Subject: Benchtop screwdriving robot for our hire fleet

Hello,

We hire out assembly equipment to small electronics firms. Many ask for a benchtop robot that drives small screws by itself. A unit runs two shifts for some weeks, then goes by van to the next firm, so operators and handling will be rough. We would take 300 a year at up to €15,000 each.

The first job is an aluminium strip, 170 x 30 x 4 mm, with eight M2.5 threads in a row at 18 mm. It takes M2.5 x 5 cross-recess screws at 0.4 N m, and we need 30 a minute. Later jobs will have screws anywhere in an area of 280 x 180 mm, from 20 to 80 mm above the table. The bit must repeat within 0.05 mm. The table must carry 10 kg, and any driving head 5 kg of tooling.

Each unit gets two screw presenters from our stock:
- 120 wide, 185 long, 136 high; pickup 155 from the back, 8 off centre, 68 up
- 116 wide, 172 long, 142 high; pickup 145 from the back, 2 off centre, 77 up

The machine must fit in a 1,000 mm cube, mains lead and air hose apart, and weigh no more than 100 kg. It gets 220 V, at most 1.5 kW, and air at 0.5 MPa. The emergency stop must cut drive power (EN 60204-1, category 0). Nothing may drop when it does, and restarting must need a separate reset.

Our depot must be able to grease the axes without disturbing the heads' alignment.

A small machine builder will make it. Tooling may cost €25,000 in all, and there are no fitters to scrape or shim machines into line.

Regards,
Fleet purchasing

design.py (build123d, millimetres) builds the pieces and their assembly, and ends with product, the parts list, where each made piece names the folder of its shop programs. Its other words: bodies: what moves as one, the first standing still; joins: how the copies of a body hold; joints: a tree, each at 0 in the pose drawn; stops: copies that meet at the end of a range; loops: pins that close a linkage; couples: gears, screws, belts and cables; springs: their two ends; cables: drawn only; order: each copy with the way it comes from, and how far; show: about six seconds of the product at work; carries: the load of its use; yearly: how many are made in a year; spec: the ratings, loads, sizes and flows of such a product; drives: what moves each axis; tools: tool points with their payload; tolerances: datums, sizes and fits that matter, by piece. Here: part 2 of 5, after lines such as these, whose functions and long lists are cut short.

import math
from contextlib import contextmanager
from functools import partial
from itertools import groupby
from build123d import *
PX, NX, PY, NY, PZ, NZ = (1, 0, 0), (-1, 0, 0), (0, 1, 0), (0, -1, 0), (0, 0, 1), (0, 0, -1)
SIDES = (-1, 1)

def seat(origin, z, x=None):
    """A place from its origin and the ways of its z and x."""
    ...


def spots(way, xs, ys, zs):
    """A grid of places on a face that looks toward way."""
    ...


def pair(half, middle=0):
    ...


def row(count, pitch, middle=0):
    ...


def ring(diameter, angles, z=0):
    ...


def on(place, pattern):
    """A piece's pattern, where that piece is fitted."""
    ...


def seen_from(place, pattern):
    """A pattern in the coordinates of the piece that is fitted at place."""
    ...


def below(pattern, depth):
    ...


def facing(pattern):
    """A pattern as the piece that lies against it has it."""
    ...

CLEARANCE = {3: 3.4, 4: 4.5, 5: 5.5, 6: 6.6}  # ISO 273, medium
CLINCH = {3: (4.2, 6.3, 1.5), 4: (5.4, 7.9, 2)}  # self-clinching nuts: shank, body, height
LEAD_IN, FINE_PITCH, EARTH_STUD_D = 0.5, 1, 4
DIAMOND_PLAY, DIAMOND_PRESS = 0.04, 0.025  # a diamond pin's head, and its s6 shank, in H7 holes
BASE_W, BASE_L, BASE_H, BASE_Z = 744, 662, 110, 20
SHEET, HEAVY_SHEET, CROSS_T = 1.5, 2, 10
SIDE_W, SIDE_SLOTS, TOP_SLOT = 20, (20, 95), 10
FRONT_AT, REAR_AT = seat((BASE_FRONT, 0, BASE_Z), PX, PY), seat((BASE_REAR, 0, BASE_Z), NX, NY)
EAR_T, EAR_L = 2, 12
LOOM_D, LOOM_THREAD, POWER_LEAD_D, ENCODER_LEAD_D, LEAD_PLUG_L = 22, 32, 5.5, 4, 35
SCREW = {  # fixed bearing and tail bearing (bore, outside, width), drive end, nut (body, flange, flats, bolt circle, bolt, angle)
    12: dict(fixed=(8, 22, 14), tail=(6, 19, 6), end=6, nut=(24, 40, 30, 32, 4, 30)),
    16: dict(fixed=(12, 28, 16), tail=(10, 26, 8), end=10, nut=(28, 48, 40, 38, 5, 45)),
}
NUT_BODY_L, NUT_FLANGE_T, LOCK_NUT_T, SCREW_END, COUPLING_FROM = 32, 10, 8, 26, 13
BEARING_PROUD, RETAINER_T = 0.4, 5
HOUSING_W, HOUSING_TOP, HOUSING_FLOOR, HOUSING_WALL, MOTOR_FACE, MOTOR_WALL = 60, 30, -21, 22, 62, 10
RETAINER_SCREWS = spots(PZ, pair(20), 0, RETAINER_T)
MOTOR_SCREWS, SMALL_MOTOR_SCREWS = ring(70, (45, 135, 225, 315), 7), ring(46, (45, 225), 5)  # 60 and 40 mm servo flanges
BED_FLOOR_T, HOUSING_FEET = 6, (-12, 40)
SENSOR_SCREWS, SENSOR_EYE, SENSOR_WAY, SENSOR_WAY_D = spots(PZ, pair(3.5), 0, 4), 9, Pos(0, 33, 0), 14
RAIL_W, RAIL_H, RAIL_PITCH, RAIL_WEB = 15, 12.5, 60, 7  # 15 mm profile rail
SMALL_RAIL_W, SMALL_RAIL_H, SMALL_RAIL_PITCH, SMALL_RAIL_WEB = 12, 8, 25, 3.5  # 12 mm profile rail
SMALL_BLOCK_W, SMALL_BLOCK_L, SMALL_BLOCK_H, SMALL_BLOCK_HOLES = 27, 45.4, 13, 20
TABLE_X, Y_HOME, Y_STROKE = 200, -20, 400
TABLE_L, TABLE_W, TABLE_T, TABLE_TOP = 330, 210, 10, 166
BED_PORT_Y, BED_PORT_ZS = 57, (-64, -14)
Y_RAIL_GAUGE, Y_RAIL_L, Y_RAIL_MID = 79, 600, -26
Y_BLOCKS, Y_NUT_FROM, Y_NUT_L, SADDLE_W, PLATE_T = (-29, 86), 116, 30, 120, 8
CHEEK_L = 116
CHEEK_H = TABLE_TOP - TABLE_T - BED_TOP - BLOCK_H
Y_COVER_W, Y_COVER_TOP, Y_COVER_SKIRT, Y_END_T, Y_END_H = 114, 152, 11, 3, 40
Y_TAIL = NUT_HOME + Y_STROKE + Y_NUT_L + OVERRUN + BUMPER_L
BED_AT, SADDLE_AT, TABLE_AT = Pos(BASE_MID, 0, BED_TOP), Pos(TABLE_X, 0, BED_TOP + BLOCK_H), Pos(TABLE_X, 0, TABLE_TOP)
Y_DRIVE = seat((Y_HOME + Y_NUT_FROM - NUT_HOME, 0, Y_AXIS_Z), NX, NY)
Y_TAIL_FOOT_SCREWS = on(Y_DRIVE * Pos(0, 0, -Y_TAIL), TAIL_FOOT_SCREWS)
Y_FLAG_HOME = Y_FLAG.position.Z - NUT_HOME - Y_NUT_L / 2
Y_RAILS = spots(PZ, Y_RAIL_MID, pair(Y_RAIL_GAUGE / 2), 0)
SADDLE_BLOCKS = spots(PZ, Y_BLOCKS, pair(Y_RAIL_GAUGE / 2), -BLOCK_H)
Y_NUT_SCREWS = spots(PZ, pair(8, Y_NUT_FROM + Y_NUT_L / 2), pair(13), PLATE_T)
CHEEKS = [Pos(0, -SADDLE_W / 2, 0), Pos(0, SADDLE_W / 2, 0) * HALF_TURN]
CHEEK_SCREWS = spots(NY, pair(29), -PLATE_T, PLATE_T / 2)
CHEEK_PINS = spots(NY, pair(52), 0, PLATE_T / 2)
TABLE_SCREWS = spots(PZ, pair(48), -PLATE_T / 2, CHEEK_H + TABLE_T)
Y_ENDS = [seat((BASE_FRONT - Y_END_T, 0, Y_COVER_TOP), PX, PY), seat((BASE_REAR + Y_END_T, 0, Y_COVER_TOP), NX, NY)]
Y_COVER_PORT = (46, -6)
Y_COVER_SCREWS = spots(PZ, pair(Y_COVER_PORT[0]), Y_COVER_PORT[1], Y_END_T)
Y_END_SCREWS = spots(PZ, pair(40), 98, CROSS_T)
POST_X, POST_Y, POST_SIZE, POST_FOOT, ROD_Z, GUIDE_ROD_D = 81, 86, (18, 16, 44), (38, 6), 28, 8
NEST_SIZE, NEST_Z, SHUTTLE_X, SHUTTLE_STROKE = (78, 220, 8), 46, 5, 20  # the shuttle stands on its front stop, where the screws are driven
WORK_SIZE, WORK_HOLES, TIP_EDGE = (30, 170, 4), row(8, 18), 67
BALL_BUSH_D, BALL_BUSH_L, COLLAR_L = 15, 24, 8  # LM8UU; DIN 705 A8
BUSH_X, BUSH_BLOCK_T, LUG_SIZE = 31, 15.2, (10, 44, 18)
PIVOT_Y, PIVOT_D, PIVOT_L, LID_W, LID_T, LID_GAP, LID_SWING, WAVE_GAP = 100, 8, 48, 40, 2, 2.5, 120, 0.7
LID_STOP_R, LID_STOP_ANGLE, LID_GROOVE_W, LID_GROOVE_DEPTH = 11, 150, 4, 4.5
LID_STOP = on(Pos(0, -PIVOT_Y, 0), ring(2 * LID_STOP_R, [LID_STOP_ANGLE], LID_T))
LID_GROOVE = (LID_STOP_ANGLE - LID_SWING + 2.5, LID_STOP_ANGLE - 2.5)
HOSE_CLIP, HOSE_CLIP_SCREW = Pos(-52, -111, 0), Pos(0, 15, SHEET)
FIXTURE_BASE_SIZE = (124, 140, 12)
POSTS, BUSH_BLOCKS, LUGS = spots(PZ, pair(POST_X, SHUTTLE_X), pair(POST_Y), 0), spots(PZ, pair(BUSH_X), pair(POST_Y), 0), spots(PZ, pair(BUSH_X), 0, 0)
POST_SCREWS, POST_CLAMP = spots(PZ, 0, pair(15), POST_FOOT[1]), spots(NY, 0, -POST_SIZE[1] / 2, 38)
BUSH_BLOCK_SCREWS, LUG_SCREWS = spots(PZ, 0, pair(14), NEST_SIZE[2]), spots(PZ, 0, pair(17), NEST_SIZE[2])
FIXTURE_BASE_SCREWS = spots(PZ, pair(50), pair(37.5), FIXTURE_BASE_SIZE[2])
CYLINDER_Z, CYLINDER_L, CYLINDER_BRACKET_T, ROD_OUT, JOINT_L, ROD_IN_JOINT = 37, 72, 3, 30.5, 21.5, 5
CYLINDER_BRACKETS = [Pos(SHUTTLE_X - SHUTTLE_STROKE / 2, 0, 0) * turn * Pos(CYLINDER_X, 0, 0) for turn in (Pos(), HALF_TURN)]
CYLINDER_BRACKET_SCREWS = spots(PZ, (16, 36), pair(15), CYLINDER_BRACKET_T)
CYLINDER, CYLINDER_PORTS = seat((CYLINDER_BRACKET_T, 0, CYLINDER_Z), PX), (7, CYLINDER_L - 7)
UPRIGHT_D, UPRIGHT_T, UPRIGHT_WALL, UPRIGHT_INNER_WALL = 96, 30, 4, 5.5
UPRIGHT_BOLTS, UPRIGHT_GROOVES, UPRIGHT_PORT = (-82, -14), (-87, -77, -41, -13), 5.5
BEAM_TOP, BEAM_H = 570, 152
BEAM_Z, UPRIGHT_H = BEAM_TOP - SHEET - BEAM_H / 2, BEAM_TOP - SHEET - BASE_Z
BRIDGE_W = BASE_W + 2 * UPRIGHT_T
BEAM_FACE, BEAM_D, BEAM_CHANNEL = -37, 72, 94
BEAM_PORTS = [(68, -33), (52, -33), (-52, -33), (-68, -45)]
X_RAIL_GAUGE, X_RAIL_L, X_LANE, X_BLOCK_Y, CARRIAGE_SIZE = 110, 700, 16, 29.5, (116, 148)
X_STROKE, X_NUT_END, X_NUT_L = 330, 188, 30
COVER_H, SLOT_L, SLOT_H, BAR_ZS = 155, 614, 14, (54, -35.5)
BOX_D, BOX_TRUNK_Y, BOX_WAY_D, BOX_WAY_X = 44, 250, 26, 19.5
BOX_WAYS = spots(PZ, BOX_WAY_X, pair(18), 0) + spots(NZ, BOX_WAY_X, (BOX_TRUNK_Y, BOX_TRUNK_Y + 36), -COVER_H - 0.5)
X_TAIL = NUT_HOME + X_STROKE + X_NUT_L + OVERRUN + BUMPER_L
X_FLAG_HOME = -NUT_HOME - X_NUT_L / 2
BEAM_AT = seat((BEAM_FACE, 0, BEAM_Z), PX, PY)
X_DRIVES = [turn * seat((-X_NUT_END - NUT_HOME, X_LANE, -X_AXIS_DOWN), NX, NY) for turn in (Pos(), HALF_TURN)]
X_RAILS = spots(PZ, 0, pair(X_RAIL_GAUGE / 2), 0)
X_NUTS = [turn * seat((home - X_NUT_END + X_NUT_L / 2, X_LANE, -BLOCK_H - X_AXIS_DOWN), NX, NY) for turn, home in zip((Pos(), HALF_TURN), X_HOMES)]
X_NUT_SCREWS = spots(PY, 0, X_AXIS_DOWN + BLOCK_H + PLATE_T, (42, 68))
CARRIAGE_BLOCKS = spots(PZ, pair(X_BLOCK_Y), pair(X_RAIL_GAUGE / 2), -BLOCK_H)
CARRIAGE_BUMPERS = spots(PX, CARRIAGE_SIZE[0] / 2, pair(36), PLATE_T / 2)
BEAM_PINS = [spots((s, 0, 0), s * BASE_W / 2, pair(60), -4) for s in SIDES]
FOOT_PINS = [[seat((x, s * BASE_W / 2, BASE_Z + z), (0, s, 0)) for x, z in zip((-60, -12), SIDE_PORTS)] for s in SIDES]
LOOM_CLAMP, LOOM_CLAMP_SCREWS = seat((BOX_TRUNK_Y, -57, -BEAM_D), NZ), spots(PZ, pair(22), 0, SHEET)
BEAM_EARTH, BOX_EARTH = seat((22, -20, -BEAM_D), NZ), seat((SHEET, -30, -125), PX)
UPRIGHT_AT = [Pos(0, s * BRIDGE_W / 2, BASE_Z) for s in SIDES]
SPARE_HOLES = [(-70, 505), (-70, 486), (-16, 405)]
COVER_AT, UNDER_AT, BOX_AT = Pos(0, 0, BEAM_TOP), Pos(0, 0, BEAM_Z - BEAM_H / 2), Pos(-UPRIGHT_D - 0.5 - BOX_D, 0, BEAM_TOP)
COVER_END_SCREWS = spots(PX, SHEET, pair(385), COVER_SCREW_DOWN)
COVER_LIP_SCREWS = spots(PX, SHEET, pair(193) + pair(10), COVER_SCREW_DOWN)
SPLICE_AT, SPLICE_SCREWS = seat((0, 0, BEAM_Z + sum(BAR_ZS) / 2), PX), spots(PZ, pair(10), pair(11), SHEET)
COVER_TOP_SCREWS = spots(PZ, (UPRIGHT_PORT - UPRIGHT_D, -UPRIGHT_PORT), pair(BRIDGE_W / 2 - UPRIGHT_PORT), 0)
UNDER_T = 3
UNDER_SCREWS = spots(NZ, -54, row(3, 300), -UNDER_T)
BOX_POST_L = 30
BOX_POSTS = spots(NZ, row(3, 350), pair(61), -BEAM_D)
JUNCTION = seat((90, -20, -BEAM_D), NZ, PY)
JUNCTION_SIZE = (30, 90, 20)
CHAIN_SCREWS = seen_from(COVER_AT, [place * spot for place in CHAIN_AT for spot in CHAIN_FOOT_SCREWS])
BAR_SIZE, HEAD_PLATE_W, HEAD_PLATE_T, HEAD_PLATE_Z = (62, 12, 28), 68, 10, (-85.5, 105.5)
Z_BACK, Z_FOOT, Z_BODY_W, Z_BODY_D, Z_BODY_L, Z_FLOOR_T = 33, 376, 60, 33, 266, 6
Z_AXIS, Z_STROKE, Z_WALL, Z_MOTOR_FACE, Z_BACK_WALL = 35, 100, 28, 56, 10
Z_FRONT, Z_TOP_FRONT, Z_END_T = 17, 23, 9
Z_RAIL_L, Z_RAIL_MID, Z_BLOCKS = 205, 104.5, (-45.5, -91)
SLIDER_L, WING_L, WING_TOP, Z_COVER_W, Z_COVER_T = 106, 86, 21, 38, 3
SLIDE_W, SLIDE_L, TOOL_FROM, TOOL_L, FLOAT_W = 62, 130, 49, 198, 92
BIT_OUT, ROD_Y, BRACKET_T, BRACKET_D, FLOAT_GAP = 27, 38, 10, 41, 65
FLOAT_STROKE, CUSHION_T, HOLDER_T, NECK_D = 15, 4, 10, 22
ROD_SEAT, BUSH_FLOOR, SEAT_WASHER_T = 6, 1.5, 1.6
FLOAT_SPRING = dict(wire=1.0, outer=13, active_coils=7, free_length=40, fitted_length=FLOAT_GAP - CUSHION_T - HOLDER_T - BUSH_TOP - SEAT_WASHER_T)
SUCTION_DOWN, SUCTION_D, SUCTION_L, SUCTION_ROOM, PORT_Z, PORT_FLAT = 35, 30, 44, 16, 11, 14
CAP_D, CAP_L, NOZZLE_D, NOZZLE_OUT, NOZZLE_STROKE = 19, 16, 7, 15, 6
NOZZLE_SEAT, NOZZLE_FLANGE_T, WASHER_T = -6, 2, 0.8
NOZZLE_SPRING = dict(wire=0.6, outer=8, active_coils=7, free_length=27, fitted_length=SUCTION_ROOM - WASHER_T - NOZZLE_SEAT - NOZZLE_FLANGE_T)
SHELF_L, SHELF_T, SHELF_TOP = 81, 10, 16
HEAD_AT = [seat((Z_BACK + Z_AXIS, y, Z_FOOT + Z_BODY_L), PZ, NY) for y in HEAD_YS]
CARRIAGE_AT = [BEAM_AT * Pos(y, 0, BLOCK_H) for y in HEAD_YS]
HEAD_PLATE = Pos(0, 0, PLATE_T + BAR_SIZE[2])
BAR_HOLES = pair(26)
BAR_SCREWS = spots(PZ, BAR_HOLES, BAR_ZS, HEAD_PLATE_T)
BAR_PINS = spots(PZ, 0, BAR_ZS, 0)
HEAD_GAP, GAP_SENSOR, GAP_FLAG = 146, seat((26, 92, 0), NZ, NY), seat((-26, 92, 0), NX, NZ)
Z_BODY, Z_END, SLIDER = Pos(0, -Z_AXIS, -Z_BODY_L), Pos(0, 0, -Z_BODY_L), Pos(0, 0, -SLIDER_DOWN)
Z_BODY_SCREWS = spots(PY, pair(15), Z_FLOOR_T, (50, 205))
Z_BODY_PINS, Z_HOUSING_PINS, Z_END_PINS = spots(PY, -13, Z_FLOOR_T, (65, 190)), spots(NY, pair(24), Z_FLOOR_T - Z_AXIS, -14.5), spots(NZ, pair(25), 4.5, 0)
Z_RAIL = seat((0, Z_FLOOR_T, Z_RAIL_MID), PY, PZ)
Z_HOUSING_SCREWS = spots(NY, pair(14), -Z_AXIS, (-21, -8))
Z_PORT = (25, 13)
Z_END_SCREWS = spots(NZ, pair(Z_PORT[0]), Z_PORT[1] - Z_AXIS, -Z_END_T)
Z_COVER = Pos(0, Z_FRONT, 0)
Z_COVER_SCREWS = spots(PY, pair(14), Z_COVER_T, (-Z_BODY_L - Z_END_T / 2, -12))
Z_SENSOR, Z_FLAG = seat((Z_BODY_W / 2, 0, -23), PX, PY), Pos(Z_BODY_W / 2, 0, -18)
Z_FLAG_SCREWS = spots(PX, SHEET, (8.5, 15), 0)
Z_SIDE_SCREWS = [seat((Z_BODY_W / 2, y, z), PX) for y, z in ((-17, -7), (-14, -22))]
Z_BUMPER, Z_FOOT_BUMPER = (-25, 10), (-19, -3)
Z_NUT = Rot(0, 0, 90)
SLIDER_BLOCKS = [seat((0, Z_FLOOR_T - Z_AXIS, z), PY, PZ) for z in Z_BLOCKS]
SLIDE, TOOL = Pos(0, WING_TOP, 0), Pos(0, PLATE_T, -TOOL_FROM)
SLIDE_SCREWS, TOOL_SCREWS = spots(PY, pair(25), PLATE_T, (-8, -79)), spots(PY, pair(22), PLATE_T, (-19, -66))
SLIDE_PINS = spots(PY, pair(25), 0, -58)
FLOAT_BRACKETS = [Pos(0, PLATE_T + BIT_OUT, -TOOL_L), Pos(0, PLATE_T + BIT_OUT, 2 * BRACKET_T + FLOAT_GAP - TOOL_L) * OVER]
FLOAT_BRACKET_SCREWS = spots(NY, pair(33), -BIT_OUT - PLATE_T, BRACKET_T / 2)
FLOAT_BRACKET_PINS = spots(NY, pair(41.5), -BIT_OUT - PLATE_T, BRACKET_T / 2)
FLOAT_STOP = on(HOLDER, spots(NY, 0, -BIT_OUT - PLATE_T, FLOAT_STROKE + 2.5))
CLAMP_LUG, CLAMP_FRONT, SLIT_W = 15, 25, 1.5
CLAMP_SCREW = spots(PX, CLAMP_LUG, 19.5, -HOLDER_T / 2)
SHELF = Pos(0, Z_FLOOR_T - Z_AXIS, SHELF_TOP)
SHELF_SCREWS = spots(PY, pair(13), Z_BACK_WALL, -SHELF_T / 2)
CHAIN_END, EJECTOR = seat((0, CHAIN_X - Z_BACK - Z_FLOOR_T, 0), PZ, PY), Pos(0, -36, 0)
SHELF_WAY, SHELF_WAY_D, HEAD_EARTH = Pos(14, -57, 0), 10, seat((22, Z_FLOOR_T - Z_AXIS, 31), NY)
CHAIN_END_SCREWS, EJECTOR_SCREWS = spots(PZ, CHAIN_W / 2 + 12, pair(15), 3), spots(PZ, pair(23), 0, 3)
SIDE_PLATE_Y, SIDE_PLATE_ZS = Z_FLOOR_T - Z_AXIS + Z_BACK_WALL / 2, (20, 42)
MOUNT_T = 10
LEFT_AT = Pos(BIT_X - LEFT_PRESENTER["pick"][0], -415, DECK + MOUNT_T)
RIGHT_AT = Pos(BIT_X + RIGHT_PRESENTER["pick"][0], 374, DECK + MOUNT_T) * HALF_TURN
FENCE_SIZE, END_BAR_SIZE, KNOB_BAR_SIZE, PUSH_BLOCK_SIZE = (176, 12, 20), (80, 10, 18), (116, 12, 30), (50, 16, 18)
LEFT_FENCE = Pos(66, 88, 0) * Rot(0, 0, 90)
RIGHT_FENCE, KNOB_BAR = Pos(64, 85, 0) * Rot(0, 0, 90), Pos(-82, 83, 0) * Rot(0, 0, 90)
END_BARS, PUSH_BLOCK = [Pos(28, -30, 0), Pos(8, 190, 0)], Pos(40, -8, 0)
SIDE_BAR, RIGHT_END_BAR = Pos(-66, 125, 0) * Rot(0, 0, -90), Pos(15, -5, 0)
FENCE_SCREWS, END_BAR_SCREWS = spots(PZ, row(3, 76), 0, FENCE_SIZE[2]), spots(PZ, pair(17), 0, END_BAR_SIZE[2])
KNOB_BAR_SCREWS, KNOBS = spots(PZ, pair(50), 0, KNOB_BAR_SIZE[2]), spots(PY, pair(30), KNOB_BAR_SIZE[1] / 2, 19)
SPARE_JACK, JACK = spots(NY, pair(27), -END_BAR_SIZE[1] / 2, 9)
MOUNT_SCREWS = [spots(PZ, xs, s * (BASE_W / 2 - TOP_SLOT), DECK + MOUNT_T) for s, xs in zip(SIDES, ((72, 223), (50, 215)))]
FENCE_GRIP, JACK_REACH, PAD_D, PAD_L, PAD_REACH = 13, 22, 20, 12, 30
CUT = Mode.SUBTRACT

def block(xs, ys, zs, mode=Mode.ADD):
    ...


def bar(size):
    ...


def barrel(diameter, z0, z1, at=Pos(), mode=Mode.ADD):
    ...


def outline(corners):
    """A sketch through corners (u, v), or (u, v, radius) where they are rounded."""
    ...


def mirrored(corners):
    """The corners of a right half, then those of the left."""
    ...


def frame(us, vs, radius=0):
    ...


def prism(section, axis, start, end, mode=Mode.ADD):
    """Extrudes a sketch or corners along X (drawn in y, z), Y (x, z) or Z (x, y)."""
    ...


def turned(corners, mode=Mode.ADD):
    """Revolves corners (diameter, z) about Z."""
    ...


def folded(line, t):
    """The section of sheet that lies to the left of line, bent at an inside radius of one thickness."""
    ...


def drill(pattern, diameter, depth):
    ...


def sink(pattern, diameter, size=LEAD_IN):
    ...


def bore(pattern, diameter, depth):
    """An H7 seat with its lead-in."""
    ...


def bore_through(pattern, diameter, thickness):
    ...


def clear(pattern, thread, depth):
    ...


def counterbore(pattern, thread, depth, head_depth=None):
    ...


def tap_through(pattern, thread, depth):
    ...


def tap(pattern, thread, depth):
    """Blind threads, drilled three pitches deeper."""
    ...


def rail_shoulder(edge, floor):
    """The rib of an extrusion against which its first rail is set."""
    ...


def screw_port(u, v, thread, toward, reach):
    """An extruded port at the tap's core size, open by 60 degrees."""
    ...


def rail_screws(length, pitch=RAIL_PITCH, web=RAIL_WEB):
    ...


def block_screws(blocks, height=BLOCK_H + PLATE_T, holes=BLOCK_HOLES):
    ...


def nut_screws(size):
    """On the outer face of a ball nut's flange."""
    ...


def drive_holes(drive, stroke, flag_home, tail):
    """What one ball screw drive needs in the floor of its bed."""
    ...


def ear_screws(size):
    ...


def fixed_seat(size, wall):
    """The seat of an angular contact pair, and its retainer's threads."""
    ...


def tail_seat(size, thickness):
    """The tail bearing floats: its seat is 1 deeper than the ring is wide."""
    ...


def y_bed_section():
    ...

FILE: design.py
def make_y_bed():
    with BuildPart() as bed:
        prism(y_bed_section(), "X", *pair(BASE_L / 2))
        for s in SIDES:
            tap_through(spots((s, 0, 0), s * BASE_L / 2, pair(BED_PORT_Y), BED_PORT_ZS), 6, 17)
        for rail in Y_RAILS:
            tap_through(below(on(rail, rail_screws(Y_RAIL_L)), RAIL_WEB), 4, 8)
        drive_holes(BED_AT.inverse() * Y_DRIVE, Y_STROKE, Y_FLAG_HOME, Y_TAIL)
        clear(seen_from(BED_AT, Y_TAIL_FOOT_SCREWS), 5, BED_FLOOR_T)
    return bed.part


def make_saddle():
    with BuildPart() as saddle:
        prism(frame((-CHEEK_L / 2, Y_NUT_FROM + Y_NUT_L), pair(SADDLE_W / 2), 2), "Z", 0, PLATE_T)
        counterbore(block_screws(SADDLE_BLOCKS), 4, PLATE_T)
        counterbore(Y_NUT_SCREWS, 5, PLATE_T)
        for cheek in CHEEKS:
            tap(below(on(cheek, CHEEK_SCREWS), PLATE_T), 4, 10)
            bore(on(cheek, CHEEK_PINS), 4, 8.5)
    return saddle.part


def make_cheek():
    with BuildPart() as cheek:
        block(pair(CHEEK_L / 2), (-PLATE_T, 0), (0, CHEEK_H))
        clear(CHEEK_SCREWS, 4, PLATE_T)
        bore(facing(CHEEK_PINS), 4, 6)
        tap(below(TABLE_SCREWS, TABLE_T), 4, 8)
    return cheek.part


def y_cover_section():
    """Two closed cells keep it off the saddle under a leaning hand."""
    half, (y, z), low = Y_COVER_W / 2, Y_COVER_PORT, -Y_COVER_SKIRT
    with BuildSketch() as section:
        add(outline(mirrored([(half, 0, 1.5), (half, low, 0.5), (half - 2.5, low, 0.5), (half - 2.5, -2.5, 0.5), (y + 3.5, -2.5, 0.5), (y + 3.5, low, 0.5)])))
        for s in SIDES:
            add(outline(frame((s, s * (y - 3.5)), (low + 2, -2.5), 0.8)), mode=CUT)
            add(screw_port(s * y, z, 3, 90 + s * 90, 4), mode=CUT)
    return section.sketch


def make_y_cover():
    length, (y, z) = BASE_L - 2 * Y_END_T, Y_COVER_PORT
    with BuildPart() as cover:
        prism(y_cover_section(), "X", *pair(length / 2))
        for s in SIDES:
            tap_through(spots((s, 0, 0), s * length / 2, pair(y), z), 3, 7)
    return cover.part


def make_y_cover_end():
    with BuildPart() as end:
        prism(frame(pair(Y_COVER_W / 2), (-Y_END_H, 0), 1.5), "Z", 0, Y_END_T)
        drill(Y_COVER_SCREWS, 3.8, Y_END_T)
        tap_through(seen_from(Y_ENDS[0], below(on(FRONT_AT, Y_END_SCREWS), CROSS_T)), 3, Y_END_T)
    return end.part


def make_table():
    with BuildPart() as table:
        prism(frame(pair(TABLE_L / 2), pair(TABLE_W / 2), 2), "Z", -TABLE_T, 0)
        for cheek in CHEEKS:
            counterbore(seen_from(TABLE_AT, on(SADDLE_AT * cheek, TABLE_SCREWS)), 4, TABLE_T)
        for post in POSTS:
            tap_through(below(on(post, POST_SCREWS), POST_FOOT[1]), 4, TABLE_T)
        for bracket in CYLINDER_BRACKETS:
            tap_through(below(on(bracket, CYLINDER_BRACKET_SCREWS), CYLINDER_BRACKET_T), 4, TABLE_T)
        tap_through(below([HOSE_CLIP * HOSE_CLIP_SCREW], SHEET), 4, TABLE_T)
        tap_through(spots(PZ, row(5, 25), row(4, 25), 0), 5, TABLE_T)  # 25 mm fixture grid
    return table.part


# ---------------------------------------------------------------- fixture
def make_fixture_base():
    length, width, t = FIXTURE_BASE_SIZE
    with BuildPart() as base:
        prism(frame(pair(length / 2), pair(width / 2), 2), "Z", 0, t)
        counterbore(FIXTURE_BASE_SCREWS, 5, t)
    return base.part


def make_rod_post():
    """A slit clamp on a foot. It is screwed down from above, once the slide runs freely."""
    (length, width, height), (foot_w, foot_t) = POST_SIZE, POST_FOOT
    with BuildPart() as post:
        prism(mirrored([(foot_w / 2, 0), (foot_w / 2, foot_t), (width / 2, foot_t, 3.2), (width / 2, height)]), "X", *pair(length / 2))
        bore(spots(PX, length / 2, 0, ROD_Z), GUIDE_ROD_D, length)
        block(pair(length / 2), pair(SLIT_W / 2), (ROD_Z, height), CUT)
        clear(POST_CLAMP, 4, width / 2)
        tap_through(POST_CLAMP, 4, width)
        clear(POST_SCREWS, 4, foot_t)
    return post.part


def make_bush_block():
    with BuildPart() as housing:
        block(pair(BUSH_BLOCK_T / 2), pair(18), (ROD_Z - NEST_Z - 11, 0))
        bore(spots(PX, BUSH_BLOCK_T / 2, 0, ROD_Z - NEST_Z), BALL_BUSH_D, BUSH_BLOCK_T)  # LM8UU, between its circlips
        tap(below(BUSH_BLOCK_SCREWS, NEST_SIZE[2]), 4, 6.5)
    return housing.part


def make_nest():
    """The strip's far end lies over a window: pressed there, it tips its near end up into the fingers."""
    (width, length, t), x, y = NEST_SIZE, WORK_SIZE[0] / 2 + 0.1, WORK_SIZE[1] / 2 + 0.1
    with BuildPart() as nest:
        prism(frame(pair(width / 2), pair(length / 2), 2), "Z", 0, t)
        prism(frame(pair(x), pair(y), 4.5), "Z", t - WORK_SIZE[2], t, CUT)
        prism(frame(pair(x + 4.5), (TIP_EDGE, y), 4.4), "Z", 0, t, CUT)
        with BuildSketch(Plane.XY.offset(t)):  # its ends stop the lid
            SlotArc(Edge.make_circle(LID_STOP_R, Plane((0, -PIVOT_Y, 0)), *LID_GROOVE), LID_GROOVE_W)
        extrude(amount=-LID_GROOVE_DEPTH, mode=CUT)
        drill(spots(PZ, 0, WORK_HOLES, t), 3.4, t)
        counterbore([place * spot for places, screws in ((BUSH_BLOCKS, BUSH_BLOCK_SCREWS), (LUGS, LUG_SCREWS)) for place in places for spot in screws], 4, t)
        bore([Pos(0, -PIVOT_Y, t)], PIVOT_D, t)
        tap_through([Pos(0, PIVOT_Y, t)], 5, t)
    return nest.part


def make_nest_lid():
    """The screws are driven through its window. It lies higher than their heads, presses the strip with two rubber pads, and swings aside flat."""
    half = LID_W / 2
    with BuildPart() as lid:
        prism([(-half, -PIVOT_Y - half, half - 0.5), (half, -PIVOT_Y - half, half - 0.5), (half, PIVOT_Y + 10, 3), (-half, PIVOT_Y + 10, 2),
               (-half, PIVOT_Y + 3, 2), (2.6, PIVOT_Y + 3, 2.9), (2.6, PIVOT_Y - 3, 2.9), (-half, PIVOT_Y - 6, 2)], "Z", 0, LID_T)
        prism(frame(pair(8), pair(76), 3), "Z", 0, LID_T, CUT)
        drill([Pos(0, -PIVOT_Y, LID_T)], PIVOT_D, LID_T)
        tap_through(LID_STOP, 3, LID_T)
    return lid.part


def make_pivot_pin():
    """Its head and its clip (DIN 6799, 6) hold wave washer, lid, spacer and nest together."""
    d, groove, head = PIVOT_D - 0.05, -NEST_SIZE[2], LID_GAP + LID_T + WAVE_GAP
    with BuildPart() as pin:
        turned([(0, -PIVOT_L), (d - 1, -PIVOT_L), (d, LEAD_IN - PIVOT_L), (d, groove - 0.75), (6, groove - 0.75), (6, groove), (d, groove), (d, head),
                (16, head), (16, head + 1.5), (0, head + 1.5)])
    return pin.part


def make_push_lug():
    t, width, height = LUG_SIZE
    with BuildPart() as lug:
        block(pair(t / 2), pair(width / 2), (-height, 0))
        tap(below(LUG_SCREWS, NEST_SIZE[2]), 4, 6)
        tap_through(spots(PX, t / 2, 0, CYLINDER_Z - NEST_Z), 5, t)
    return lug.part


def make_cylinder_bracket():
    with BuildPart() as bracket:
        prism(folded([(0, CYLINDER_Z + 11), (0, 0), (44, 0)], CYLINDER_BRACKET_T), "Y", -22, 22)
        clear(CYLINDER_BRACKET_SCREWS, 4, CYLINDER_BRACKET_T)
        drill([CYLINDER], 10.5, CYLINDER_BRACKET_T)
    return bracket.part


# ---------------------------------------------------------------- bridge and carriages
def upright_spots(side, points):
    """Places (x, height) on the outer face of the left (-1) or right (1) upright."""
    return [seat((x, 0, z), (0, side, 0)) for x, z in points]


FOOT_BOLTS = [(x, z) for x in UPRIGHT_BOLTS for z in SIDE_SLOTS]
BEAM_BOLTS = [(BEAM_FACE + z, BEAM_Z - BASE_Z + y) for y, z in BEAM_PORTS]
UPRIGHT_PORTS = spots(PZ, (UPRIGHT_PORT - UPRIGHT_D, -UPRIGHT_PORT), UPRIGHT_PORT, 0)


def upright_section():
    wall, inner, corner = UPRIGHT_WALL, UPRIGHT_T - UPRIGHT_INNER_WALL, 2 * UPRIGHT_PORT - 1
    with BuildSketch() as section:
        add(outline([(-UPRIGHT_D, 0, 3), (0, 0, 3), (0, UPRIGHT_T, 0.5), (-UPRIGHT_D, UPRIGHT_T, 0.5)]))
        with Locations(*[(x, -0.4) for x in UPRIGHT_GROOVES], *[(x, UPRIGHT_T + 0.4) for x in (-76, -22)]):
            Circle(1, mode=CUT)
        for s, middle, web in ((1, -18, -14), (-1, 18 - UPRIGHT_D, -3)):  # cells, with a solid web under three of the beam's four bolts
            cell = [(web, wall), (18 - corner, wall), (18 - corner, corner), (14, corner), (14, inner), (web, inner)]
            add(outline([(middle + s * x, y, 1) for x, y in cell]), mode=CUT)
        add(outline(frame((-65, -36), (wall, inner), 1)), mode=CUT)
        for port, toward in zip(UPRIGHT_PORTS, (45, 135)):
            add(screw_port(port.position.X, port.position.Y, 4, toward, 9), mode=CUT)
    return section.sketch


def make_left_upright():
    with BuildPart() as upright:
        prism(upright_section(), "Z", 0, UPRIGHT_H)
        tap_through(below(UPRIGHT_PORTS, -UPRIGHT_H), 4, 9)
        drill(upright_spots(-1, FOOT_BOLTS), 11, UPRIGHT_T - UPRIGHT_INNER_WALL)
        drill(upright_spots(-1, FOOT_BOLTS), 7, UPRIGHT_T)
        drill(upright_spots(-1, BEAM_BOLTS), 5.8, UPRIGHT_T)
        bore(facing(seen_from(UPRIGHT_AT[0], FOOT_PINS[0])), 5, UPRIGHT_INNER_WALL)
        bore(facing(seen_from(UPRIGHT_AT[0], on(BEAM_AT, BEAM_PINS[0]))), 4, UPRIGHT_INNER_WALL)
        tap(upright_spots(-1, SPARE_HOLES[:2]), 4, 7.5)
        tap_through(upright_spots(-1, SPARE_HOLES[2:]) + seen_from(UPRIGHT_AT[0], below(on(COVER_AT, COVER_END_SCREWS[:1]), SHEET)), 4, UPRIGHT_WALL)
    return upright.part


def make_right_upright():
    with BuildPart() as upright:
        add(make_left_upright().mirror(Plane.XZ))
    return upright.part


BEAM_SEATS = [((BEAM_CHANNEL / 2, (X_RAIL_GAUGE + RAIL_W) / 2), 0), ((-(X_RAIL_GAUGE + RAIL_W) / 2 - 1, -BEAM_CHANNEL / 2), 0), (pair(BEAM_CHANNEL / 2 - 0.9), BED_FLOOR_T - BEAM_D)]


def beam_section():
    half, inner = BEAM_H / 2, BEAM_CHANNEL / 2
    with BuildSketch() as section:
        add(outline(mirrored([(half, -BEAM_D, 1), (half, 0, 1), (inner, 0), (inner, BED_FLOOR_T - BEAM_D, 0.8)])))
        for s in SIDES:
            add(outline(frame((s * (inner + 3), s * (half - 4)), (5 - BEAM_D, -8), 2)), mode=CUT)
        add(rail_shoulder((X_RAIL_GAUGE + RAIL_W) / 2, 0))
        with Locations(*BEAM_PORTS):
            Circle(4.9)
        for y, z in BEAM_PORTS:
            add(screw_port(y, z, 5, 0 if y < math.copysign((half + inner) / 2, y) else 180, 5), mode=CUT)
    return section.sketch


def make_beam():
    with BuildPart() as beam:
        prism(beam_section(), "X", *pair(BASE_W / 2))
        tap_through([seat((s * BASE_W / 2, y, z), (s, 0, 0)) for s in SIDES for y, z in BEAM_PORTS], 5, 13)
        for rail in X_RAILS:
            tap_through(below(on(rail, rail_screws(X_RAIL_L)), RAIL_WEB), 4, 8)
        for drive in X_DRIVES:
            drive_holes(drive, X_STROKE, X_FLAG_HOME, X_TAIL)
        bore(BEAM_PINS[0] + BEAM_PINS[1], 4, 11)
        tap_through(BOX_POSTS + below(on(LOOM_CLAMP, LOOM_CLAMP_SCREWS), SHEET), 4, 5)
        tap_through(below(on(JUNCTION, ear_screws(JUNCTION_SIZE)), EAR_T) + [BEAM_EARTH], 4, BED_FLOOR_T)
        tap_through(seen_from(BEAM_AT, below(on(UNDER_AT, UNDER_SCREWS), UNDER_T) + below(on(COVER_AT, CHAIN_SCREWS), 3 + SHEET)), 4, 4)
    return beam.part


COVER_FACE_SCREWS = COVER_LIP_SCREWS + seen_from(COVER_AT, on(SPLICE_AT, SPLICE_SCREWS))


def make_left_beam_cover():
    """The cover parts in the middle, where its slots are open: with both heads run to the other side, a half comes off for greasing and service."""
    half = BRIDGE_W / 2
    with BuildPart() as cover:
        prism(folded([(SHEET, -COVER_H), (SHEET, 0), (-UPRIGHT_D, 0)], SHEET), "Y", -half, -0.3)
        block((-2, SHEET), (2 - BASE_W / 2, -half), (-3.5, 0), CUT)  # the bend stops short of the upright's sharp top edge
        block((-2, -0.2), (-BASE_W / 2, -half), (-SHEET, 0))
        for z in BAR_ZS:
            prism(frame(pair(SLOT_L / 2), pair(SLOT_H / 2, BEAM_Z + z - BEAM_TOP), 1), "X", 0, SHEET, CUT)
        drill(COVER_FACE_SCREWS, 3.8, SHEET)
        drill(COVER_END_SCREWS + COVER_TOP_SCREWS + below(CHAIN_SCREWS, 3), 4.8, SHEET)
    return cover.part


def make_right_beam_cover():
    with BuildPart() as cover:
        add(make_left_beam_cover().mirror(Plane.XZ))
    return cover.part


def make_cover_splice():
    with BuildPart() as splice:
        prism(frame(pair(20), pair(17), 2), "Z", -HEAVY_SHEET, 0)
        tap_through(below(SPLICE_SCREWS, SHEET), 3, HEAVY_SHEET)
    return splice.part


def make_under_cover():
    with BuildPart() as cover:
        prism(folded([(-64, -UNDER_T), (0, -UNDER_T), (0, 15)], UNDER_T), "Y", *pair(BASE_W / 2 - 1))
        drill(UNDER_SCREWS, 4.8, UNDER_T)
        tap_through(seen_from(UNDER_AT, below(on(COVER_AT, COVER_LIP_SCREWS), SHEET)), 3, UNDER_T)
    return cover.part


def notch(width, reach):
    with BuildSketch() as shape:
        Circle(width / 2)
        Rectangle(reach, width, align=(Align.MIN, Align.CENTER))
        with Locations((reach, 0)):
            Rectangle(width, width, align=(Align.MIN, Align.CENTER), mode=CUT)
    return shape.sketch


BOX_SCREWS = seen_from(BOX_AT, below(on(BEAM_AT, BOX_POSTS), -BOX_POST_L - SHEET))


def make_rear_box():
    """Covers the wiring behind the beam. Its ways are open toward the beam, so that it comes off with every lead in place."""
    half, height, corner = BRIDGE_W / 2, COVER_H + 0.5, 2 * SHEET + 1
    with BuildPart() as box:
        prism(folded([(BOX_D, 0), (0, 0), (0, -height), (BOX_D, -height)], SHEET), "Y", *pair(half - corner))
        prism(folded([(BOX_D, half), (0, half), (0, -half), (BOX_D, -half)], SHEET), "Z", corner - height, -corner)
        for z in (0, SHEET - height):  # the top and bottom reach out to the ends
            block((corner, BOX_D), pair(half), (z - SHEET, z))
        drill(BOX_SCREWS, 5.3, SHEET)
        for way in BOX_WAYS:
            extrude(way * notch(BOX_WAY_D, BOX_D), -SHEET, mode=CUT)
        drill([BOX_EARTH], EARTH_STUD_D, SHEET)
    return box.part


def make_carriage():
    with BuildPart() as carriage:
        prism(frame(pair(CARRIAGE_SIZE[0] / 2), pair(CARRIAGE_SIZE[1] / 2), 2), "Z", 0, PLATE_T)
        counterbore(block_screws(CARRIAGE_BLOCKS), 4, PLATE_T)
        for nut in X_NUTS:  # drilled for either screw
            counterbore(on(nut, X_NUT_SCREWS), 5, PLATE_T)
        tap_through(spots(PZ, BAR_HOLES, BAR_ZS, PLATE_T), 5, PLATE_T)
        bore(below(BAR_PINS, -PLATE_T), 5, PLATE_T)
        tap(CARRIAGE_BUMPERS, 4, 8)
    return carriage.part


def make_carriage_bar():
    with BuildPart() as spacer:
        bar(BAR_SIZE)
        clear(spots(PZ, BAR_HOLES, 0, BAR_SIZE[2]), 5, BAR_SIZE[2])
        bore_through([Pos(0, 0, BAR_SIZE[2])], 5, BAR_SIZE[2])
    return spacer.part


def make_head_plate():
    with BuildPart() as plate:
        prism(frame(pair(HEAD_PLATE_W / 2), HEAD_PLATE_Z, 1), "Z", 0, HEAD_PLATE_T)
        counterbore(BAR_SCREWS, 5, HEAD_PLATE_T)
        tap_through(seen_from(CARRIAGE_AT[0] * HEAD_PLATE, below(on(HEAD_AT[0] * Z_BODY, Z_BODY_SCREWS), Z_FLOOR_T)), 4, HEAD_PLATE_T)
        bore_through(below(BAR_PINS, -HEAD_PLATE_T), 5, HEAD_PLATE_T)
        bore(seen_from(CARRIAGE_AT[0] * HEAD_PLATE, below(on(HEAD_AT[0] * Z_BODY, Z_BODY_PINS), Z_FLOOR_T)), 4, HEAD_PLATE_T)
        tap_through(below(on(GAP_SENSOR, SENSOR_SCREWS), 4) + below(on(GAP_FLAG, Z_FLAG_SCREWS), SHEET), 3, HEAD_PLATE_T)  # drilled for either head
    return plate.part


# ---------------------------------------------------------------- heads
Z_BODY_SEATS = [((-SMALL_RAIL_W / 2 - 1, SMALL_RAIL_W / 2), Z_FLOOR_T)]


def z_body_section():
    half, (x, y) = Z_BODY_W / 2, Z_PORT
    with BuildSketch() as section:
        add(outline(mirrored([(half, 0, 0.5), (half, Z_BODY_D, 1.5), (half - 4, Z_BODY_D, 0.5), (half - 4, y + 4, 0.5), (x - 4, y + 4, 2), (x - 4, Z_FLOOR_T)])))
        add(rail_shoulder(SMALL_RAIL_W / 2, Z_FLOOR_T))
        for s in SIDES:
            add(screw_port(s * x, y, 3, 90 + s * 100, 5), mode=CUT)
        with Locations(*spots(PZ, pair(half + 0.4), (12, 18), 0)):
            Circle(1, mode=CUT)
    return section.sketch


def make_z_body():
    half, (x, y) = Z_BODY_W / 2, Z_PORT
    with BuildPart() as body:
        prism(z_body_section(), "Z", 0, Z_BODY_L)
        block(pair(half), (Z_FLOOR_T, Z_BODY_D), (Z_BODY_L - Z_WALL, Z_BODY_L), CUT)  # the housing's seat
        tap_through(spots(NZ, pair(x), y, 0), 3, 9)
        tap_through(below(on(Z_RAIL, rail_screws(Z_RAIL_L, SMALL_RAIL_PITCH, SMALL_RAIL_WEB)), SMALL_RAIL_WEB), 3, Z_FLOOR_T)
        clear(Z_BODY_SCREWS + seen_from(Z_BODY, Z_HOUSING_SCREWS), 4, Z_FLOOR_T)
        bore_through(Z_BODY_PINS, 4, Z_FLOOR_T)
        bore(facing(seen_from(Z_BODY, Z_HOUSING_PINS)), 4, Z_FLOOR_T)
        bore(Z_END_PINS, 4, 9)
    return body.part

def make_z_housing():
    back, under = Z_FLOOR_T - Z_AXIS, Z_MOTOR_FACE - MOTOR_WALL
    motor = Pos(0, 0, Z_MOTOR_FACE)
    with BuildPart() as housing:
        prism([(back, -Z_WALL), (Z_FRONT, -Z_WALL), (Z_FRONT, -BEARING_PROUD), (back + Z_BACK_WALL, -BEARING_PROUD), (back + Z_BACK_WALL, under),
               (Z_TOP_FRONT, under), (Z_TOP_FRONT, Z_MOTOR_FACE), (back, Z_MOTOR_FACE)], "X", *pair(Z_BODY_W / 2))
        fixed_seat(12, Z_WALL)
        bore([motor], 30, MOTOR_WALL)  # 40 mm servo pilot
        tap_through(below(on(motor, SMALL_MOTOR_SCREWS), 5), 4, MOTOR_WALL)
        drill(below(on(motor, RETAINER_SCREWS), RETAINER_T), 7.5, MOTOR_WALL)  # way in for the retainer's screws
        tap(below(Z_HOUSING_SCREWS, Z_FLOOR_T), 4, 8)
        tap(below(on(Z_COVER, Z_COVER_SCREWS[1::2]), Z_COVER_T), 3, 6)
        bore(Z_HOUSING_PINS, 4, 8)
        tap(below(on(Z_SENSOR, SENSOR_SCREWS), 4) + Z_SIDE_SCREWS, 3, 6)
        tap(spots(NZ, *Z_BUMPER, -Z_WALL), 4, 8)
        clear(on(SHELF, SHELF_SCREWS), 4, Z_BACK_WALL)
        tap_through([HEAD_EARTH], 4, Z_BACK_WALL)
        for s in SIDES:
            tap(spots((s, 0, 0), s * Z_BODY_W / 2, SIDE_PLATE_Y, SIDE_PLATE_ZS), 4, 8)
    return housing.part


def make_z_end_plate():
    with BuildPart() as plate:
        prism(frame(pair(Z_BODY_W / 2), (-Z_AXIS, Z_FRONT), 1), "Z", -Z_END_T, 0)
        tail_seat(12, Z_END_T)
        counterbore(Z_END_SCREWS, 3, Z_END_T)
        bore(facing(seen_from(Z_END, on(Z_BODY, Z_END_PINS))), 4, Z_END_T)
        tap_through(spots(PZ, *Z_FOOT_BUMPER, 0), 4, Z_END_T)
        tap(seen_from(Z_END, below(on(Z_COVER, Z_COVER_SCREWS[::2]), Z_COVER_T)), 3, 6)
    return plate.part


def z_cover_section():
    with BuildSketch() as section:
        add(outline(frame(pair(Z_COVER_W / 2), (0, Z_COVER_T), 0.5)))
        with Locations(*[(x, Z_COVER_T + 0.4) for x in pair(7)]):
            Circle(1, mode=CUT)
    return section.sketch


def make_z_cover():
    with BuildPart() as cover:
        prism(z_cover_section(), "Z", -Z_BODY_L - Z_END_T, Z_MOTOR_FACE - MOTOR_WALL - 1)
        clear(Z_COVER_SCREWS, 3, Z_COVER_T)
        sink(Z_COVER_SCREWS, CLEARANCE[3], 1.66)  # ISO 10642 M3
    return cover.part


def make_z_slider():
    """Holds the ball nut and rides on two blocks; its wings pass round the front cover."""
    back = Z_FLOOR_T + SMALL_BLOCK_H - Z_AXIS
    with BuildPart() as slider:
        prism(mirrored([(25, back), (25, -1), (Z_BODY_W / 2, -1), (Z_BODY_W / 2, WING_TOP), (Z_COVER_W / 2 + 1, WING_TOP), (Z_COVER_W / 2 + 1, Z_FRONT - 1)]), "Z", -SLIDER_L, 0)
        for s in SIDES:
            prism([(s * 25, -SLIDER_L), (s * 25, -WING_L - 5, 9), (s * Z_BODY_W / 2, -WING_L), (s * Z_BODY_W / 2, -SLIDER_L)], "Y", -1, WING_TOP, CUT)
        block(pair(Z_BODY_W / 2), (Z_FRONT - 1, WING_TOP), (-SLIDER_L, -WING_L), CUT)
        bore([Pos()], SCREW[12]["nut"][0], NUT_BODY_L + 0.5)
        drill([Pos()], 14, SLIDER_L)
        tap(below(on(Z_NUT, nut_screws(12)), NUT_FLANGE_T), 4, 9)
        counterbore(block_screws(SLIDER_BLOCKS, Z_FRONT - 1 - back + SMALL_BLOCK_H, SMALL_BLOCK_HOLES), 3, Z_FRONT - 1 - back, 5)
        tap(below(on(SLIDE, SLIDE_SCREWS), PLATE_T), 4, 10)
        bore(on(SLIDE, SLIDE_PINS), 4, 8.5)
        tap(below(on(Z_FLAG, Z_FLAG_SCREWS), SHEET), 3, 4.5)
    return slider.part


def finger_flag(reach):
    with BuildPart() as flag:
        prism(folded([(0, 20), (0, -SHEET / 2), (15, -SHEET / 2)], SHEET), "Z", -5, 12)
        block((7.5, 15), pair(SHEET / 2), (12, reach))
        clear(Z_FLAG_SCREWS, 3, SHEET)
    return flag.part


def make_z_flag():
    return finger_flag(49)


def make_gap_flag():
    return finger_flag(HEAD_GAP + GAP_FLAG.position.X - GAP_SENSOR.position.X + SENSOR_EYE)


def make_slide_plate():
    with BuildPart() as plate:
        prism(frame(pair(SLIDE_W / 2), (-SLIDE_L, 0), 1), "Y", 0, PLATE_T)
        counterbore(SLIDE_SCREWS, 4, PLATE_T)
        bore_through(below(SLIDE_PINS, -PLATE_T), 4, PLATE_T)
        tap_through(below(on(TOOL, TOOL_SCREWS), PLATE_T), 4, PLATE_T)
    return plate.part


def make_tool_plate():
    shoulder = 2 * BRACKET_T + FLOAT_GAP + 4 - TOOL_L
    with BuildPart() as plate:
        prism(mirrored([(FLOAT_W / 2, -TOOL_L, 1), (FLOAT_W / 2, shoulder, 2), (34, shoulder, 7), (34, 0, 1)]), "Y", 0, PLATE_T)
        counterbore(TOOL_SCREWS, 4, PLATE_T)
        for bracket in FLOAT_BRACKETS:
            counterbore(on(bracket, FLOAT_BRACKET_SCREWS), 4, PLATE_T)
            bore_through(on(bracket, FLOAT_BRACKET_PINS), 4, PLATE_T)
        bore(facing(seen_from(TOOL, below(SLIDE_PINS, -PLATE_T))), 4, 6)
        bore(FLOAT_STOP, 5, PLATE_T)
    return plate.part


def make_float_bracket():
    """A fork round the driver; two of them face each other and hold the float rods in bored seats."""
    tip = BRACKET_D - BIT_OUT
    with BuildPart() as bracket:
        prism(mirrored([(FLOAT_W / 2, -BIT_OUT), (FLOAT_W / 2, tip, 2), (24, tip, 2), (24, -20, 12)]), "Z", 0, BRACKET_T)
        clear(spots(PZ, pair(ROD_Y), 0, BRACKET_T), 4, BRACKET_T)
        bore(spots(PZ, pair(ROD_Y), 0, BRACKET_T), GUIDE_ROD_D, ROD_SEAT)
        bore(below(FLOAT_BRACKET_PINS, PLATE_T), 4, 9.5)
        tap(below(FLOAT_BRACKET_SCREWS, PLATE_T), 4, 10)
    return bracket.part


def coil(wire, outer, fitted_length, **_):
    with BuildPart() as spring:
        turned(frame((outer - 2 * wire, outer), (0, fitted_length)))
    return spring.part


def make_float_spring():
    return coil(**FLOAT_SPRING)


def make_nozzle_spring():
    return coil(**NOZZLE_SPRING)


def make_driver_holder():
    """A slit collar on the driver's neck, with a ball bush at each side."""
    with BuildPart() as holder:
        prism(mirrored([(FLOAT_W / 2 + 2.5, -24, 2), (FLOAT_W / 2 + 2.5, 11, 2), (CLAMP_LUG, 11, 4.5), (CLAMP_LUG, CLAMP_FRONT, 1)]), "Z", -HOLDER_T, 0)
        bore([Pos()], NECK_D, HOLDER_T)
        bore(spots(PZ, pair(ROD_Y), 0, 0), BALL_BUSH_D, HOLDER_T - BUSH_FLOOR)  # LM8UU
        drill(spots(PZ, pair(ROD_Y), 0, 0), 10, HOLDER_T)
        block(pair(SLIT_W / 2), (0, CLAMP_FRONT), (-HOLDER_T, 0), CUT)
        clear(CLAMP_SCREW, 4, CLAMP_LUG)
        tap_through(CLAMP_SCREW, 4, 2 * CLAMP_LUG)
    return holder.part


def make_suction_body():
    """Screws on the driver's nose (M20 x 1). The room below the bit's seal has the vacuum port and the cap's thread (M12 x 1)."""
    with BuildPart() as body:
        turned([(12, 0), (SUCTION_D - 2, 0), (SUCTION_D, 1), (SUCTION_D, 36), (SUCTION_D - 2, 36), (SUCTION_D - 2, 38), (SUCTION_D, 38),
                (SUCTION_D, SUCTION_L - 1), (SUCTION_D - 2, SUCTION_L), (20, SUCTION_L), (20, SUCTION_L - 12), (19, SUCTION_L - 12), (19, 22), (4.3, 22),
                (4.3, SUCTION_ROOM + 2), (6.5, SUCTION_ROOM + 2), (6.5, SUCTION_ROOM), (11, SUCTION_ROOM), (11, 7.5), (12, 7.5)])
        drill(spots(PY, 0, SUCTION_D / 2, PORT_Z), 10, SUCTION_D / 2 - PORT_FLAT)
        tap_through(spots(PY, 0, PORT_FLAT, PORT_Z), 5, PORT_FLAT)
    return body.part


def make_nozzle_cap():
    with BuildPart() as cap:
        turned([(NOZZLE_D, -CAP_L), (CAP_D - 3, -CAP_L), (CAP_D, 1.5 - CAP_L), (CAP_D, 0), (10.7, 0), (10.7, 1.5), (12, 1.5), (12, 5.4), (10.8, 6),
                (9, 6), (9, NOZZLE_SEAT), (NOZZLE_D, NOZZLE_SEAT)])
    return cap.part


def make_nozzle():
    """Its flared mouth takes the head of an ISO 7045 M2.5 screw; air passes between bore and bit. The tail ends its stroke."""
    tip, top = -CAP_L - NOZZLE_OUT - NOZZLE_SEAT, SUCTION_ROOM - WASHER_T - NOZZLE_STROKE - NOZZLE_SEAT
    with BuildPart() as nozzle:
        turned([(6, tip), (6.6, tip), (NOZZLE_D - 0.03, tip + 5), (NOZZLE_D - 0.03, 0), (8.6, 0), (8.6, NOZZLE_FLANGE_T), (6.4, NOZZLE_FLANGE_T),
                (6.4, top), (4.4, top), (4.4, tip + 2), (5.2, tip + 2), (5.2, tip + 0.4)])
    return nozzle.part


def make_chain_shelf():
    with BuildPart() as shelf:
        prism(frame(pair(Z_BODY_W / 2 - 0.5), (-SHELF_L, 0), 1), "Z", -SHELF_T, 0)
        tap(below(SHELF_SCREWS, Z_BACK_WALL), 4, 8)
        tap_through(below(on(CHAIN_END, CHAIN_END_SCREWS) + on(EJECTOR, EJECTOR_SCREWS), 3), 4, SHELF_T)
        drill([SHELF_WAY], SHELF_WAY_D, SHELF_T)  # sensor lead
    return shelf.part


def make_head_side_plate():
    with BuildPart() as plate:
        prism([(-110, 12, 3), (-101, 2, 3), (-25, 2, 3), (Z_TOP_FRONT, 48, 3), (Z_TOP_FRONT, 80, 3), (-110, 80, 3)], "X", *pair(HEAVY_SHEET / 2))
        clear(spots(PX, HEAVY_SHEET / 2, SIDE_PLATE_Y, SIDE_PLATE_ZS), 4, HEAVY_SHEET)
    return plate.part


# ---------------------------------------------------------------- presenter mounts
def mount_plate(xs, ys, place, screws, fences, far_corner=8):
    with BuildPart() as plate:
        block(xs, ys, (-MOUNT_T, 0))
        chamfer(plate.edges().filter_by(Axis.Z).sort_by_distance((xs[1], ys[1], 0))[1:], 8)
        chamfer(plate.edges().filter_by(Axis.Z).sort_by_distance((xs[1], ys[1], 0))[0], far_corner)
        counterbore(seen_from(place, screws), 6, MOUNT_T)
        tap_through([Pos(spot.position.X, spot.position.Y, 0) for spot in fences], 4, MOUNT_T)
    return plate.part


def make_left_mount():
    bars = [place * spot for place in (*END_BARS, SIDE_BAR) for spot in END_BAR_SCREWS]
    return mount_plate((-76, 94), (-38, 196), LEFT_AT, MOUNT_SCREWS[0], on(LEFT_FENCE, FENCE_SCREWS) + bars, 36)


def make_right_mount():
    bars = on(KNOB_BAR, KNOB_BAR_SCREWS) + on(RIGHT_END_BAR, END_BAR_SCREWS)
    return mount_plate((-96, 88), (-45, 180), RIGHT_AT, MOUNT_SCREWS[1], on(RIGHT_FENCE, FENCE_SCREWS) + bars)


def make_fence():
    with BuildPart() as fence:
        bar(FENCE_SIZE)
        counterbore(FENCE_SCREWS, 4, FENCE_SIZE[2], FENCE_SIZE[2] - FENCE_GRIP)
    return fence.part


def make_end_bar():
    with BuildPart() as stop:
        bar(END_BAR_SIZE)
        counterbore(END_BAR_SCREWS, 4, END_BAR_SIZE[2], END_BAR_SIZE[2] - FENCE_GRIP)
        tap_through([SPARE_JACK, JACK], 6, END_BAR_SIZE[1])
    return stop.part


def make_push_block():
    """The jack screw's tip sits in its pocket and presses the left presenter against the far end bar."""
    with BuildPart() as pad:
        bar(PUSH_BLOCK_SIZE)
        drill(seen_from(PUSH_BLOCK, below([END_BARS[0] * JACK], JACK_REACH - 3)), 6.5, 3)
    return pad.part


def make_knob_bar():
    with BuildPart() as fence:
        bar(KNOB_BAR_SIZE)
        counterbore(KNOB_BAR_SCREWS, 4, KNOB_BAR_SIZE[2], KNOB_BAR_SIZE[2] - FENCE_GRIP)
        tap_through(KNOBS, 6, KNOB_BAR_SIZE[1])
    return fence.part


def make_clamp_pad():
    """Its thread only keeps it on the knob's stud; the jam nut behind it carries the thrust."""
    with BuildPart() as pad:
        turned([(0, 0), (PAD_D, 0), (PAD_D, PAD_L - 2), (PAD_D - 4, PAD_L), (0, PAD_L)])
        tap([Pos(0, 0, PAD_L)], 6, 6.5)
    return pad.part


# ---------------------------------------------------------------- bought: fasteners
def hexagon(flats, z0, z1, at=Pos(), mode=Mode.ADD):
    corners = [tuple(spot.position)[:2] for spot in ring(flats / math.cos(math.pi / 6), range(0, 360, 60))]
    extrude(at * Pos(0, 0, z0) * outline(corners), z1 - z0, mode=mode)


def make_screw(standard, d, length):
    across, high, key = {"ISO4762": {3: (5.5, 3, 2.5), 4: (7, 4, 3), 5: (8.5, 5, 4), 6: (10, 6, 5)}, "ISO7380": {3: (5.7, 1.65, 2), 4: (7.6, 2.2, 2.5), 5: (9.5, 2.75, 3)},
                         "ISO7045": {3: (5.6, 2.4, 2), 4: (8, 3.1, 2.5)}, "ISO10642": {3: (6.72, 1.86, 2)}}[standard][d]
    head = {"ISO4762": [(d, 0), (across, 0), (across, high), (0, high)],
            "ISO7380": [(d, 0), (across, 0), (across, 0.2 * high), (0.5 * across, high), (0, high)],
            "ISO7045": [(d, 0), (across, 0), (across, 0.45 * high), (0.6 * across, high), (0, high)],
            "ISO10642": [(d, -high), (across, 0), (0, 0)]}[standard]
    with BuildPart() as screw:
        turned([(0, -length), (d, -length), *head])
        hexagon(key, head[-1][1] - 0.55 * high, head[-1][1], mode=CUT)
    return screw.part


def make_ring(inside, outside, height, z=0):
    with BuildPart() as sleeve:
        turned(frame((inside, outside), (z, z + height)))
    return sleeve.part


def make_dowel(d, length):
    with BuildPart() as pin:
        turned([(0, 0), (0.8 * d, 0), (d, 0.1 * d), (d, length - 0.1 * d), (0.8 * d, length), (0, length)])
    return pin.part


def make_diamond_pin(d, length, shank):
    """Its head is relieved along x and bears on two lands d / 6 wide: it has 0.02 of play each way across, and 0.12 along x."""
    head, tight, lead = d - DIAMOND_PLAY, d + DIAMOND_PRESS, 0.1 * d
    with BuildPart() as pin:
        turned([(0, 0), (d - 2 * lead, 0), (tight, lead), (tight, shank), (head, shank), (head, length - lead), (d - 2 * lead, length), (0, length)])
        for s in SIDES:
            prism([(s * d / 12, -head / 2), (s * 0.35 * d, 0), (s * d / 12, head / 2), (s * d, head / 2), (s * d, -head / 2)], "Z", shank, length, CUT)
    return pin.part


COLLAR_SCREW = seat((GUIDE_ROD_D / 2 + 4, 0, 0), PX)


def make_collar():
    with BuildPart() as collar:
        turned(frame((GUIDE_ROD_D, 16), pair(COLLAR_L / 2)))
        tap_through([COLLAR_SCREW], 4, 8)
    return collar.part


def make_nut(d, flats, height):
    with BuildPart() as nut:
        hexagon(flats, 0, height)
        barrel(d, 0, height, mode=CUT)
    return nut.part


def make_lock_nut(d, flats, collar):
    """Its collar bears on the inner ring alone."""
    with BuildPart() as nut:
        barrel(collar, 0, 1)
        hexagon(flats, 1, LOCK_NUT_T)
        barrel(d, 0, LOCK_NUT_T, mode=CUT)
    return nut.part


def make_clinch_nut(d):
    shank, body, height = CLINCH[d]
    with BuildPart() as nut:
        turned([(d, -0.9), (shank, -0.9), (shank, 0), (body, 0), (body, height), (d, height)])
    return nut.part


def make_e_clip():
    with BuildPart() as clip:
        turned(frame((6, 12), (0, 0.7)))
        block((0, 6), pair(2.6), (0, 0.7), CUT)
    return clip.part


def make_hose_clip():
    with BuildPart() as clip:
        barrel(15, -5, 5, seat((0, 0, 7.5), PX))
        block(pair(5), (0, 21), (0, SHEET))
        barrel(11.8, -5, 5, seat((0, 0, 7.5), PX), CUT)
        clear([HOSE_CLIP_SCREW], 4, SHEET)
    return clip.part


def make_loom_clamp():
    axis = seat((0, 0, LOOM_D / 2), PY)
    with BuildPart() as clamp:
        block(pair(28), pair(7), (0, SHEET))
        for d, mode in ((LOOM_D + 2.6, Mode.ADD), (LOOM_D - 0.4, CUT)):
            barrel(d, -7, 7, axis, mode)
            block(pair(d / 2), pair(7), (0, LOOM_D / 2), mode)
        block(pair(28), pair(7), (-2, 0), CUT)
        clear(LOOM_CLAMP_SCREWS, 4, SHEET)
    return clamp.part


def make_t_nut():
    with BuildPart() as nut:
        block(pair(9), pair(5.4), (-4.5, 0))
        tap_through([Pos()], 6, 4.5)
    return nut.part


def make_spacer(d, flats, length, stud):
    with BuildPart() as spacer:
        hexagon(flats, 0, length)
        barrel(d, -stud, 0)
        drill([Pos(0, 0, length)], d, min(length - 2, 10))
    return spacer.part


def make_stud_part(d, height, thread, stud, top=None):
    """A foot or a bumper on its threaded stud."""
    with BuildPart() as part:
        turned([(0, -stud), (thread, -stud), (thread, 0), (d, 0), (top or d, height, 1), (0, height)])
    return part.part


def make_grommet(hole, wall):
    with BuildPart() as grommet:
        turned([(hole - 4, 1.5), (hole + 3, 1.5), (hole + 3, 0), (hole, 0), (hole, -wall), (hole + 2, -wall), (hole, -wall - 1.5), (hole - 4, -wall - 1.5)])
    return grommet.part


def make_edging():
    reach = BEAM_FACE - BEAM_D - 0.5 - BOX_AT.position.X - BOX_WAY_X
    with BuildPart() as edging:
        for width, zs in ((BOX_WAY_D + 3, (0, 1.5)), (BOX_WAY_D, (-SHEET, 0)), (BOX_WAY_D + 3, (-SHEET - 1.5, -SHEET))):
            prism(notch(width, reach), "Z", *zs)
        prism(notch(BOX_WAY_D - 4, BOX_D), "Z", -SHEET - 1.5, 1.5, CUT)
    return edging.part


def make_circlip():
    with BuildPart() as clip:
        turned(frame((14.3, 18.5), (0, 1)))
        block((0, 10), pair(1), (0, 1), CUT)
    return clip.part


def make_wing_nut():
    with BuildPart() as nut:
        turned([(0, 0), (10, 0), (8, 6.5), (0, 6.5)])
        prism(mirrored([(4, 2.3), (12.5, 11.5), (8.5, 13), (3.5, 6)]), "Y", -1, 1)
        barrel(5, 0, 13, mode=CUT)
    return nut.part


def make_star_knob():
    with BuildPart() as knob:
        turned([(0, -25), (6, -25), (6, 0), (15, 0), (15, 9), (38, 11, 1), (38, 21, 3), (14, 21), (14, 19), (0, 19)])
        drill(ring(44, range(0, 360, 45), 21), 11, 13)
    return knob.part


# ---------------------------------------------------------------- bought: guides and drives
def rail_section(width, height, play=0):
    half = width / 2 + play
    return mirrored([(half, 0), (half, 0.5 * height), (half - 1.5, 0.65 * height), (half, 0.8 * height), (half, height + play)])


def make_rail(length, width=RAIL_W, height=RAIL_H, pitch=RAIL_PITCH, web=RAIL_WEB, thread=4):
    with BuildPart() as rail:
        prism(rail_section(width, height), "X", *pair(length / 2))
        counterbore(rail_screws(length, pitch, height), thread, height, height - web)
    return rail.part


def make_guide_block(size, rail, holes, thread, lift):
    length, width, height = size
    with BuildPart() as carriage:
        block(pair(0.35 * length), pair(width / 2), (lift, height))
        block(pair(length / 2), pair(width / 2 - 0.5), (lift, height - 0.5))
        prism(rail_section(*rail, 0.03), "X", *pair(length / 2), CUT)
        drill(block_screws([Pos()], height, holes), thread, 1.3 * thread)
    return carriage.part
